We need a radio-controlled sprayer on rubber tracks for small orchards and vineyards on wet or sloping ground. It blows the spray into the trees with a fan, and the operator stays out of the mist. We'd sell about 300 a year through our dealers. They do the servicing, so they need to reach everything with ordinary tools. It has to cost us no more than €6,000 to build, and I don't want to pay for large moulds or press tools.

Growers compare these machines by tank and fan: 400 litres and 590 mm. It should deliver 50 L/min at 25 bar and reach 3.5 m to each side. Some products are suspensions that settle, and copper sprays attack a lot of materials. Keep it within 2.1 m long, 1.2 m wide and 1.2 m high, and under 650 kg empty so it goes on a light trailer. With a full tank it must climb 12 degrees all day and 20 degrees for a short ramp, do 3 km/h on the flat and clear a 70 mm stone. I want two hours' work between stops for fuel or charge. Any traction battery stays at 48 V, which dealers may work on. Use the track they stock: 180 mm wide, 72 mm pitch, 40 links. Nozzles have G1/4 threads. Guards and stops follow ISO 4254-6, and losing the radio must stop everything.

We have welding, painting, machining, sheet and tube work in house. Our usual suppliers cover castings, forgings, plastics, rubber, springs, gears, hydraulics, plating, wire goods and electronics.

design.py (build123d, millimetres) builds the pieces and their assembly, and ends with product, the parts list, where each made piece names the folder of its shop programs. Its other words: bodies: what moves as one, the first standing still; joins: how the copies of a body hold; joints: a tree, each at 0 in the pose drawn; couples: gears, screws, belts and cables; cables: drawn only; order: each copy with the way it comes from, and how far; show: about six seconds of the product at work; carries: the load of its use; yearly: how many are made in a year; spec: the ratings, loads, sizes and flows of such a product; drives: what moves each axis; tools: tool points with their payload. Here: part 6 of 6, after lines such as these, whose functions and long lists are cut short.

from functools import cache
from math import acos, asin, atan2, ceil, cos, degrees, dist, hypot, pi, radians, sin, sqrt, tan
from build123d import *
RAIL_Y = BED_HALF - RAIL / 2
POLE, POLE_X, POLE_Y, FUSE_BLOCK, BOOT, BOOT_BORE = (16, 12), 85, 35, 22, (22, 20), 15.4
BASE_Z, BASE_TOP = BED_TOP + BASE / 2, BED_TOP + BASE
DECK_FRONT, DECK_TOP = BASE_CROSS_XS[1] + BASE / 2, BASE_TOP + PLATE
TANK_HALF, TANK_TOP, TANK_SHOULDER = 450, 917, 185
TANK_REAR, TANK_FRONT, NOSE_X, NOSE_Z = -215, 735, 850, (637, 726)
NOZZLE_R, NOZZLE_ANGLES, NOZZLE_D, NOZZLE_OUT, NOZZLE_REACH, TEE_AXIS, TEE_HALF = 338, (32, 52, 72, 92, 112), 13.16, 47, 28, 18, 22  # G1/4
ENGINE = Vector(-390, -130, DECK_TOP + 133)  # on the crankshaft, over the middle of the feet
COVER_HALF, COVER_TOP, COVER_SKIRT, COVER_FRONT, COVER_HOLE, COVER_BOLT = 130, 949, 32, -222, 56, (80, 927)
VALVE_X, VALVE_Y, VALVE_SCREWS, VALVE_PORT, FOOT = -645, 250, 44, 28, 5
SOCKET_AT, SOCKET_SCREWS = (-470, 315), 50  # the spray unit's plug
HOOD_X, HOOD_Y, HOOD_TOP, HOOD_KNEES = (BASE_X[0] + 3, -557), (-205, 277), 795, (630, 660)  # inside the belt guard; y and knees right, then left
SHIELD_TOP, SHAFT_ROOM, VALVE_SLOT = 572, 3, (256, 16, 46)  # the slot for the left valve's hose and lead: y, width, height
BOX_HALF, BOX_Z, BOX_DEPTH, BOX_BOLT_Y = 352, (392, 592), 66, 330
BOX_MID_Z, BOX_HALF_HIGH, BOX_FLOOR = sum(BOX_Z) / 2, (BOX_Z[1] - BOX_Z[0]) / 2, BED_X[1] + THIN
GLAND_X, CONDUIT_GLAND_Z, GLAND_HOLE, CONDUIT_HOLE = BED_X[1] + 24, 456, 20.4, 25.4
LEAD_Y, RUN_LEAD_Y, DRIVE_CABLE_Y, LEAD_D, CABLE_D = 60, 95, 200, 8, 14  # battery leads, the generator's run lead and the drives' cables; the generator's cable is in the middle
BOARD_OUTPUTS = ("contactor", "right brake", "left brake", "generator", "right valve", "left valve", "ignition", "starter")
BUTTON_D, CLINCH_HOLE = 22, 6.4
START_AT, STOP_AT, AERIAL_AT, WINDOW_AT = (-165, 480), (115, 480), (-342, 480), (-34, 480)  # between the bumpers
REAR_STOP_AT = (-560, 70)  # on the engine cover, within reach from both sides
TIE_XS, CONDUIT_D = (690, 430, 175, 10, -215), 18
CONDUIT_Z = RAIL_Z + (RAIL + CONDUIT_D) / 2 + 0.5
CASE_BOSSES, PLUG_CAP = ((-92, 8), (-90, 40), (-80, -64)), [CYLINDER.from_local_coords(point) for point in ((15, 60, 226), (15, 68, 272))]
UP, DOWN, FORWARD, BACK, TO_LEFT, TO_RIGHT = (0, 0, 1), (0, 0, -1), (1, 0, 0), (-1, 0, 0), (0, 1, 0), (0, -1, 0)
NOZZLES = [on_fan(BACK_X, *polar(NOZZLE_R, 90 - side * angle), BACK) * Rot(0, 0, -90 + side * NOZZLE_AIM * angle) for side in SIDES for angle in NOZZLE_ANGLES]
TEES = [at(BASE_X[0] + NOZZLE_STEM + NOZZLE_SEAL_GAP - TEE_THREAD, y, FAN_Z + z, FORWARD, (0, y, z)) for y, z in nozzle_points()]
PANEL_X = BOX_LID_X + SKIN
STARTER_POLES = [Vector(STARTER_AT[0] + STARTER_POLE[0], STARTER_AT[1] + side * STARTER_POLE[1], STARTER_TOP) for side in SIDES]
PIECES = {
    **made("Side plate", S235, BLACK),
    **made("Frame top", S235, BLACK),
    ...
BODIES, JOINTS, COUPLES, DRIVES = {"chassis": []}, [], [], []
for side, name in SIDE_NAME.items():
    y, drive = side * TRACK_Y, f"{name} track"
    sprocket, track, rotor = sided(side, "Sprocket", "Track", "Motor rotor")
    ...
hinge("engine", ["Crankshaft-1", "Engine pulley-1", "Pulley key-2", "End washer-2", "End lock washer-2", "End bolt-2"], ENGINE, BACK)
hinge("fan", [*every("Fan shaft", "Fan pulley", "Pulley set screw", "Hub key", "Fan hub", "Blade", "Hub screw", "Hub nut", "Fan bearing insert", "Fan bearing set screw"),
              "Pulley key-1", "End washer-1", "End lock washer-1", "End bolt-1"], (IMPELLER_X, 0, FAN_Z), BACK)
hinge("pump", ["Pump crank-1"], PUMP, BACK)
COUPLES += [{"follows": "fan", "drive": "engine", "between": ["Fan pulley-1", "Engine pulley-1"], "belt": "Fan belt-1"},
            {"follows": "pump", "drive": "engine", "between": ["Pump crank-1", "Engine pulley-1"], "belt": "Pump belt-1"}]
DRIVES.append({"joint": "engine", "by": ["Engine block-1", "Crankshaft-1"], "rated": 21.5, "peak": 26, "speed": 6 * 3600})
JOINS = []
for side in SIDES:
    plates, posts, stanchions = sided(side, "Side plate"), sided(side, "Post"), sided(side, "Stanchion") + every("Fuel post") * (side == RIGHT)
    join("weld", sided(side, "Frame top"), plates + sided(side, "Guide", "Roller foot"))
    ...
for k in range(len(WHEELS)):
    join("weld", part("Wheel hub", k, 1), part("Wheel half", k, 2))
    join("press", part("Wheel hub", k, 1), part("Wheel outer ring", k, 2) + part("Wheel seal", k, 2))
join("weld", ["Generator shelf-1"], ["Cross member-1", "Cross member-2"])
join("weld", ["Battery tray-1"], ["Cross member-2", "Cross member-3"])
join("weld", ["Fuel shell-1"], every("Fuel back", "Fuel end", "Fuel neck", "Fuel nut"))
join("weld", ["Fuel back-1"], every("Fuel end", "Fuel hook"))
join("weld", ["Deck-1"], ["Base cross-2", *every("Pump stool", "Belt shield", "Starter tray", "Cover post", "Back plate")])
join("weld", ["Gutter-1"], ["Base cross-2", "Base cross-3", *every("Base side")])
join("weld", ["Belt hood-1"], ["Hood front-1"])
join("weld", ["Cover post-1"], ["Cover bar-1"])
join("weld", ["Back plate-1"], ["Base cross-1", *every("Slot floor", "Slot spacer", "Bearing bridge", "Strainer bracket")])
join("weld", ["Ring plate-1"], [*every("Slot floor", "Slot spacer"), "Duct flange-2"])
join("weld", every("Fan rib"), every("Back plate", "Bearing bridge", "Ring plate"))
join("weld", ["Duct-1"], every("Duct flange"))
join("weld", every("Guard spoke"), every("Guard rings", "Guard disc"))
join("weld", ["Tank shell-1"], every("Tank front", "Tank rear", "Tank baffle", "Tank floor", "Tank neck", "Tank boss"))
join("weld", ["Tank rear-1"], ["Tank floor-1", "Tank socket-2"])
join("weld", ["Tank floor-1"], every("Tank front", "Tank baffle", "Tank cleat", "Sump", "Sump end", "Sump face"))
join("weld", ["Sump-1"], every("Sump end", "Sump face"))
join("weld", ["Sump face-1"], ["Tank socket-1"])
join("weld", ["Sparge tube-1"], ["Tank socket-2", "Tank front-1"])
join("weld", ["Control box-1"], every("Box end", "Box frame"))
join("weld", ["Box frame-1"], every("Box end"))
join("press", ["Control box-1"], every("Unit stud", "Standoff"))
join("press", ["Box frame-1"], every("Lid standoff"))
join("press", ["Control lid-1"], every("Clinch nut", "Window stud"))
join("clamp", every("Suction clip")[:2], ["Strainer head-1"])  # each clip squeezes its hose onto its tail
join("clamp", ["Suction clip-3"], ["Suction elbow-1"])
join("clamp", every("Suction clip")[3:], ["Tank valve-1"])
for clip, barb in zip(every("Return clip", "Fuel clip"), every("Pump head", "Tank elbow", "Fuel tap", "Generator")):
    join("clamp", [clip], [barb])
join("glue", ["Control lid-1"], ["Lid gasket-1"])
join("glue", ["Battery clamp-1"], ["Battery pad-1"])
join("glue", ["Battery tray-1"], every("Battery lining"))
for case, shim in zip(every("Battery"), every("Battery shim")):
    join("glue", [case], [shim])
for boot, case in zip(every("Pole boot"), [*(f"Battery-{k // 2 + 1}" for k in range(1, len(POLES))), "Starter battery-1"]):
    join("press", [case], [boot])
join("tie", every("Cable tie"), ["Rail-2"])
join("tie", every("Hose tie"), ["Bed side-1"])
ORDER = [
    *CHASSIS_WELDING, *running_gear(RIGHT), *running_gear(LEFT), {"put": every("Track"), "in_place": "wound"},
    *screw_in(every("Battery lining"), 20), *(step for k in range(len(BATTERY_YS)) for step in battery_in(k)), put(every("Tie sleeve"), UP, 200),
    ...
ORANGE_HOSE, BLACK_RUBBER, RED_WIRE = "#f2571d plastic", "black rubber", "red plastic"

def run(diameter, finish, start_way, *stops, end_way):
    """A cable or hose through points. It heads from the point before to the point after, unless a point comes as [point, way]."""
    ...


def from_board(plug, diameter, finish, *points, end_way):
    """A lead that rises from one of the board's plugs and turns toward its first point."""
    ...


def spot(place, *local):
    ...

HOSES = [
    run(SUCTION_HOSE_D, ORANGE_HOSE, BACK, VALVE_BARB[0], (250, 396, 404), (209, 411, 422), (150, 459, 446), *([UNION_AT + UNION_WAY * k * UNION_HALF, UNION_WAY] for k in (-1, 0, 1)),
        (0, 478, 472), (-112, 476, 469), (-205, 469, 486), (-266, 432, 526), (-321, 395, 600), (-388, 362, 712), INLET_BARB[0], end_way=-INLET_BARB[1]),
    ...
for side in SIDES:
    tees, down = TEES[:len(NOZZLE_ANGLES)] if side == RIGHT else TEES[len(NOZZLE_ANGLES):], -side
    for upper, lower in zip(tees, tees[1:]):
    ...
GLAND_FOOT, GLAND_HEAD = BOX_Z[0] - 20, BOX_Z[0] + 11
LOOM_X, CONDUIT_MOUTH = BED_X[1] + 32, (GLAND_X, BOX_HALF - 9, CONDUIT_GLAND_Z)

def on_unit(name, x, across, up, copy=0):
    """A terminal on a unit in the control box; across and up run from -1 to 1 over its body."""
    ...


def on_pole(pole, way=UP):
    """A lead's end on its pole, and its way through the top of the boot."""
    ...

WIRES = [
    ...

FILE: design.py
    run(4, BLACK_RUBBER, (1, -1, 0), on_unit("Supply fuse", BOX_FLOOR + 30, 0.7, 0.5), (779, 30, 570), (776, -48, 562), on_unit("Display", 776, 0, 1), end_way=DOWN),  # with a core to the converter's return
    from_board("supply", 4, RED_WIRE, on_unit("Converter", 766, 1, 0.8), end_way=(-0.4, -1, -0.6)),
    from_board("contactor", 3, BLACK_RUBBER, (782, 156, 520), (786, 120, 572), (790, 40, 582), (790, -60, 580), on_unit("Contactor", 786, 1, 0.85), end_way=TO_RIGHT),
    from_board("right brake", 3, BLACK_RUBBER, (786, 160, 452), (799, 100, 432), (799, -100, 432), on_unit("Drive terminal", 773, 1, -0.4), end_way=(-0.4, -1, 0)),
    from_board("left brake", 3, BLACK_RUBBER, on_unit("Drive terminal", 772, -0.6, 1, 1), end_way=DOWN),
    from_board("generator", 3, BLACK_RUBBER, (786, 174, 464), (769, 130, 462), (GLAND_X, RUN_LEAD_Y, GLAND_HEAD), end_way=DOWN),
    from_board("right motor", 3, BLACK_RUBBER, (764, 100, 584), (760, -100, 584), (760, -190, 578), (760, -222, 520), on_unit("Drive terminal", 758, -0.8, 1), end_way=DOWN),
    from_board("left motor", 3, BLACK_RUBBER, (786, 232, 530), (786, 222, 478), on_unit("Drive terminal", 772, 0.6, 1, 1), end_way=(-0.4, 0, -1)),
    from_board("receiver", 3, BLACK_RUBBER, (772, 120, 585), (768, -100, 586), (764, -200, 582), on_unit("Receiver", 754, 1, 0.5), end_way=TO_RIGHT),
    from_board("start", 3, BLACK_RUBBER, (796, 140, 576), (799, -100, 574), (799, -260, 570), (797, -300, 530), (795, -260, 488), (794, START_AT[0] - BUTTON_D / 2, START_AT[1]), end_way=TO_LEFT),
    from_board("stop", 4, RED_WIRE, (788, 215, 516), (794, 285, 530), (795, 312, 505), (795, 280, 480), (794, STOP_AT[0] + BUTTON_D / 2, STOP_AT[1]), end_way=TO_RIGHT),
    from_board("rear stop", 4, RED_WIRE, (780, 250, 500), (776, 305, 488), CONDUIT_MOUTH, end_way=(-0.2, 1, -0.7)),
    from_board("servo", 3, BLACK_RUBBER, (778, 300, 556), (778, 322, 505), CONDUIT_MOUTH, end_way=(-0.3, 1, -1)),
    *(from_board(name, 3, BLACK_RUBBER, (LOOM_X + 4, 292, 458 + 4 * k), CONDUIT_MOUTH, end_way=TO_LEFT) for k, name in enumerate(BOARD_OUTPUTS[4:])),
    run(2, BLACK_RUBBER, BACK, (PANEL_X - 8, *AERIAL_AT), (786, -325, 470), (784, -240, 466), (784, -218, 495), (780, -245, 522), (770, -310, 526), (756, -322, 550), on_unit("Receiver", 754, -1, 0.4), end_way=TO_LEFT),
    run(CONDUIT_D, BLACK_RUBBER, TO_LEFT, CONDUIT_MOUTH, (GLAND_X, BOX_HALF + 20, CONDUIT_GLAND_Z), (GLAND_X, BOX_HALF + 40, CONDUIT_GLAND_Z), (780, 460, 462), (816, 486, 505), (806, 488, 558), (755, 474, 576),
        *([(x, RAIL_Y, CONDUIT_Z), BACK] for x in TIE_XS),
        (-290, 440, 566), (-370, 385, 520), (SOCKET_AT[0] + 30, SOCKET_AT[1] + 6, DECK_TOP + 18), end_way=(-1, -0.5, -0.2)),
    run(7, BLACK_RUBBER, (1, -0.5, 0), (SOCKET_AT[0] + 30, SOCKET_AT[1] - 12, DECK_TOP + 10), (-412, 262, 467), (-404, 180, 467), (-404, 90, 467), (-403, 45, 472), (-395, 14, 512), (-390, 8, ENGINE.Z - 12), end_way=UP),  # relays and servo
    run(7, RED_WIRE, (-0.5, -1, 0.5), STARTER_POLES[0] + (0, -6.5, POLE[1] + FUSE_BLOCK + 6), (-317, 75, 665), (-342, 34, 682), (-350, 8, ENGINE.Z + 52), end_way=DOWN),  # starter battery to starter and crankcase
    run(7, BLACK_RUBBER, UP, *on_pole(STARTER_POLES[1]), (-315, 195, 690), (-375, 90, 705), (-400, -29, 672), end_way=TO_RIGHT),
    run(4, BLACK_RUBBER, TO_RIGHT, (SOCKET_AT[0] - 16, SOCKET_AT[1] - 17, DECK_TOP + 26), (-502, 266, 498), (HOOD_X[1], VALVE_SLOT[0], DECK_TOP + 40), (VALVE_X + 15, VALVE_Y, DECK_TOP + 66), end_way=BACK),
    run(4, BLACK_RUBBER, TO_RIGHT, (SOCKET_AT[0] - 20, SOCKET_AT[1] - 17, DECK_TOP + 12), (-490, 220, 465), (-489, 70, 464), (-505, -40, 464), (-519, -130, 464), (-524, -208, 470), (-562, -256, 502),
        (VALVE_X + 15, -VALVE_Y, DECK_TOP + 66), end_way=BACK),
    run(5, BLACK_RUBBER, TO_RIGHT, (SOCKET_AT[0] + 16, SOCKET_AT[1] - 17, DECK_TOP + 12), (-462, 220, 465), (-470, 110, 466), (-484, 48, 482), (-514, 30, 530), (-526, 36, 640), (-530, 50, 770), (-552, 66, 870),
        (*REAR_STOP_AT, COVER_TOP - 22), end_way=UP),  # rear stop button
    run(4, BLACK_RUBBER, BACK, ENGINE + (-116, -70, 125), (-548, -250, 705), (-555, -335, 676), (-513, -405, 657), (-435, -428, 668), (-396, -424, 703), (-394, -404, 745), ENGINE + PLUG_CAP[1], end_way=PLUG_CAP[0] - PLUG_CAP[1])]  # ignition lead

product = {
    "name": "Tracked orchard air-blast sprayer",
    "yearly": 300,
    "pieces": PIECES,
    "bodies": BODIES,
    "joins": JOINS,
    "joints": JOINTS,
    "couples": COUPLES,
    "drives": DRIVES,
    "tools": [{"on": "Tank floor-1", "at": [(TANK_REAR + TANK_FRONT) / 2, 0, (BASE_TOP + TANK_TOP) / 2], "payload_kg": 400}],
    "carries": [{"on": ["Tank floor-1"], "newtons": 3900}],
    "cables": HOSES + WIRES,
    "order": ORDER,
    "show": [{"move": {"engine": 1080}, "seconds": 1},
             {"move": {"engine": 5400, "right track": 720, "left track": 720}, "seconds": 3, "steady": True},
             {"move": {"engine": 8640, "right track": 1080, "left track": 360}, "seconds": 2, "steady": True}],
    "spec": {
        "grams": 560000,
        "volts": 48,
        "loads": [{"in": "Tank shell-1", "bar": 0.05}, {"in": "Control lid-1", "bar": 0.001}],  # the tank is vented and 0.46 m deep; the control box only keeps spray out
        "flows": [{"of": "water", "bar": 25, "in": list(spot(TEES[0], 0, TEE_HALF - 2, TEE_AXIS)), "out": list(spot(NOZZLES[0], NOZZLE_REACH + 13, 0, NOZZLE_OUT)), "bore": 1.5}]},
}
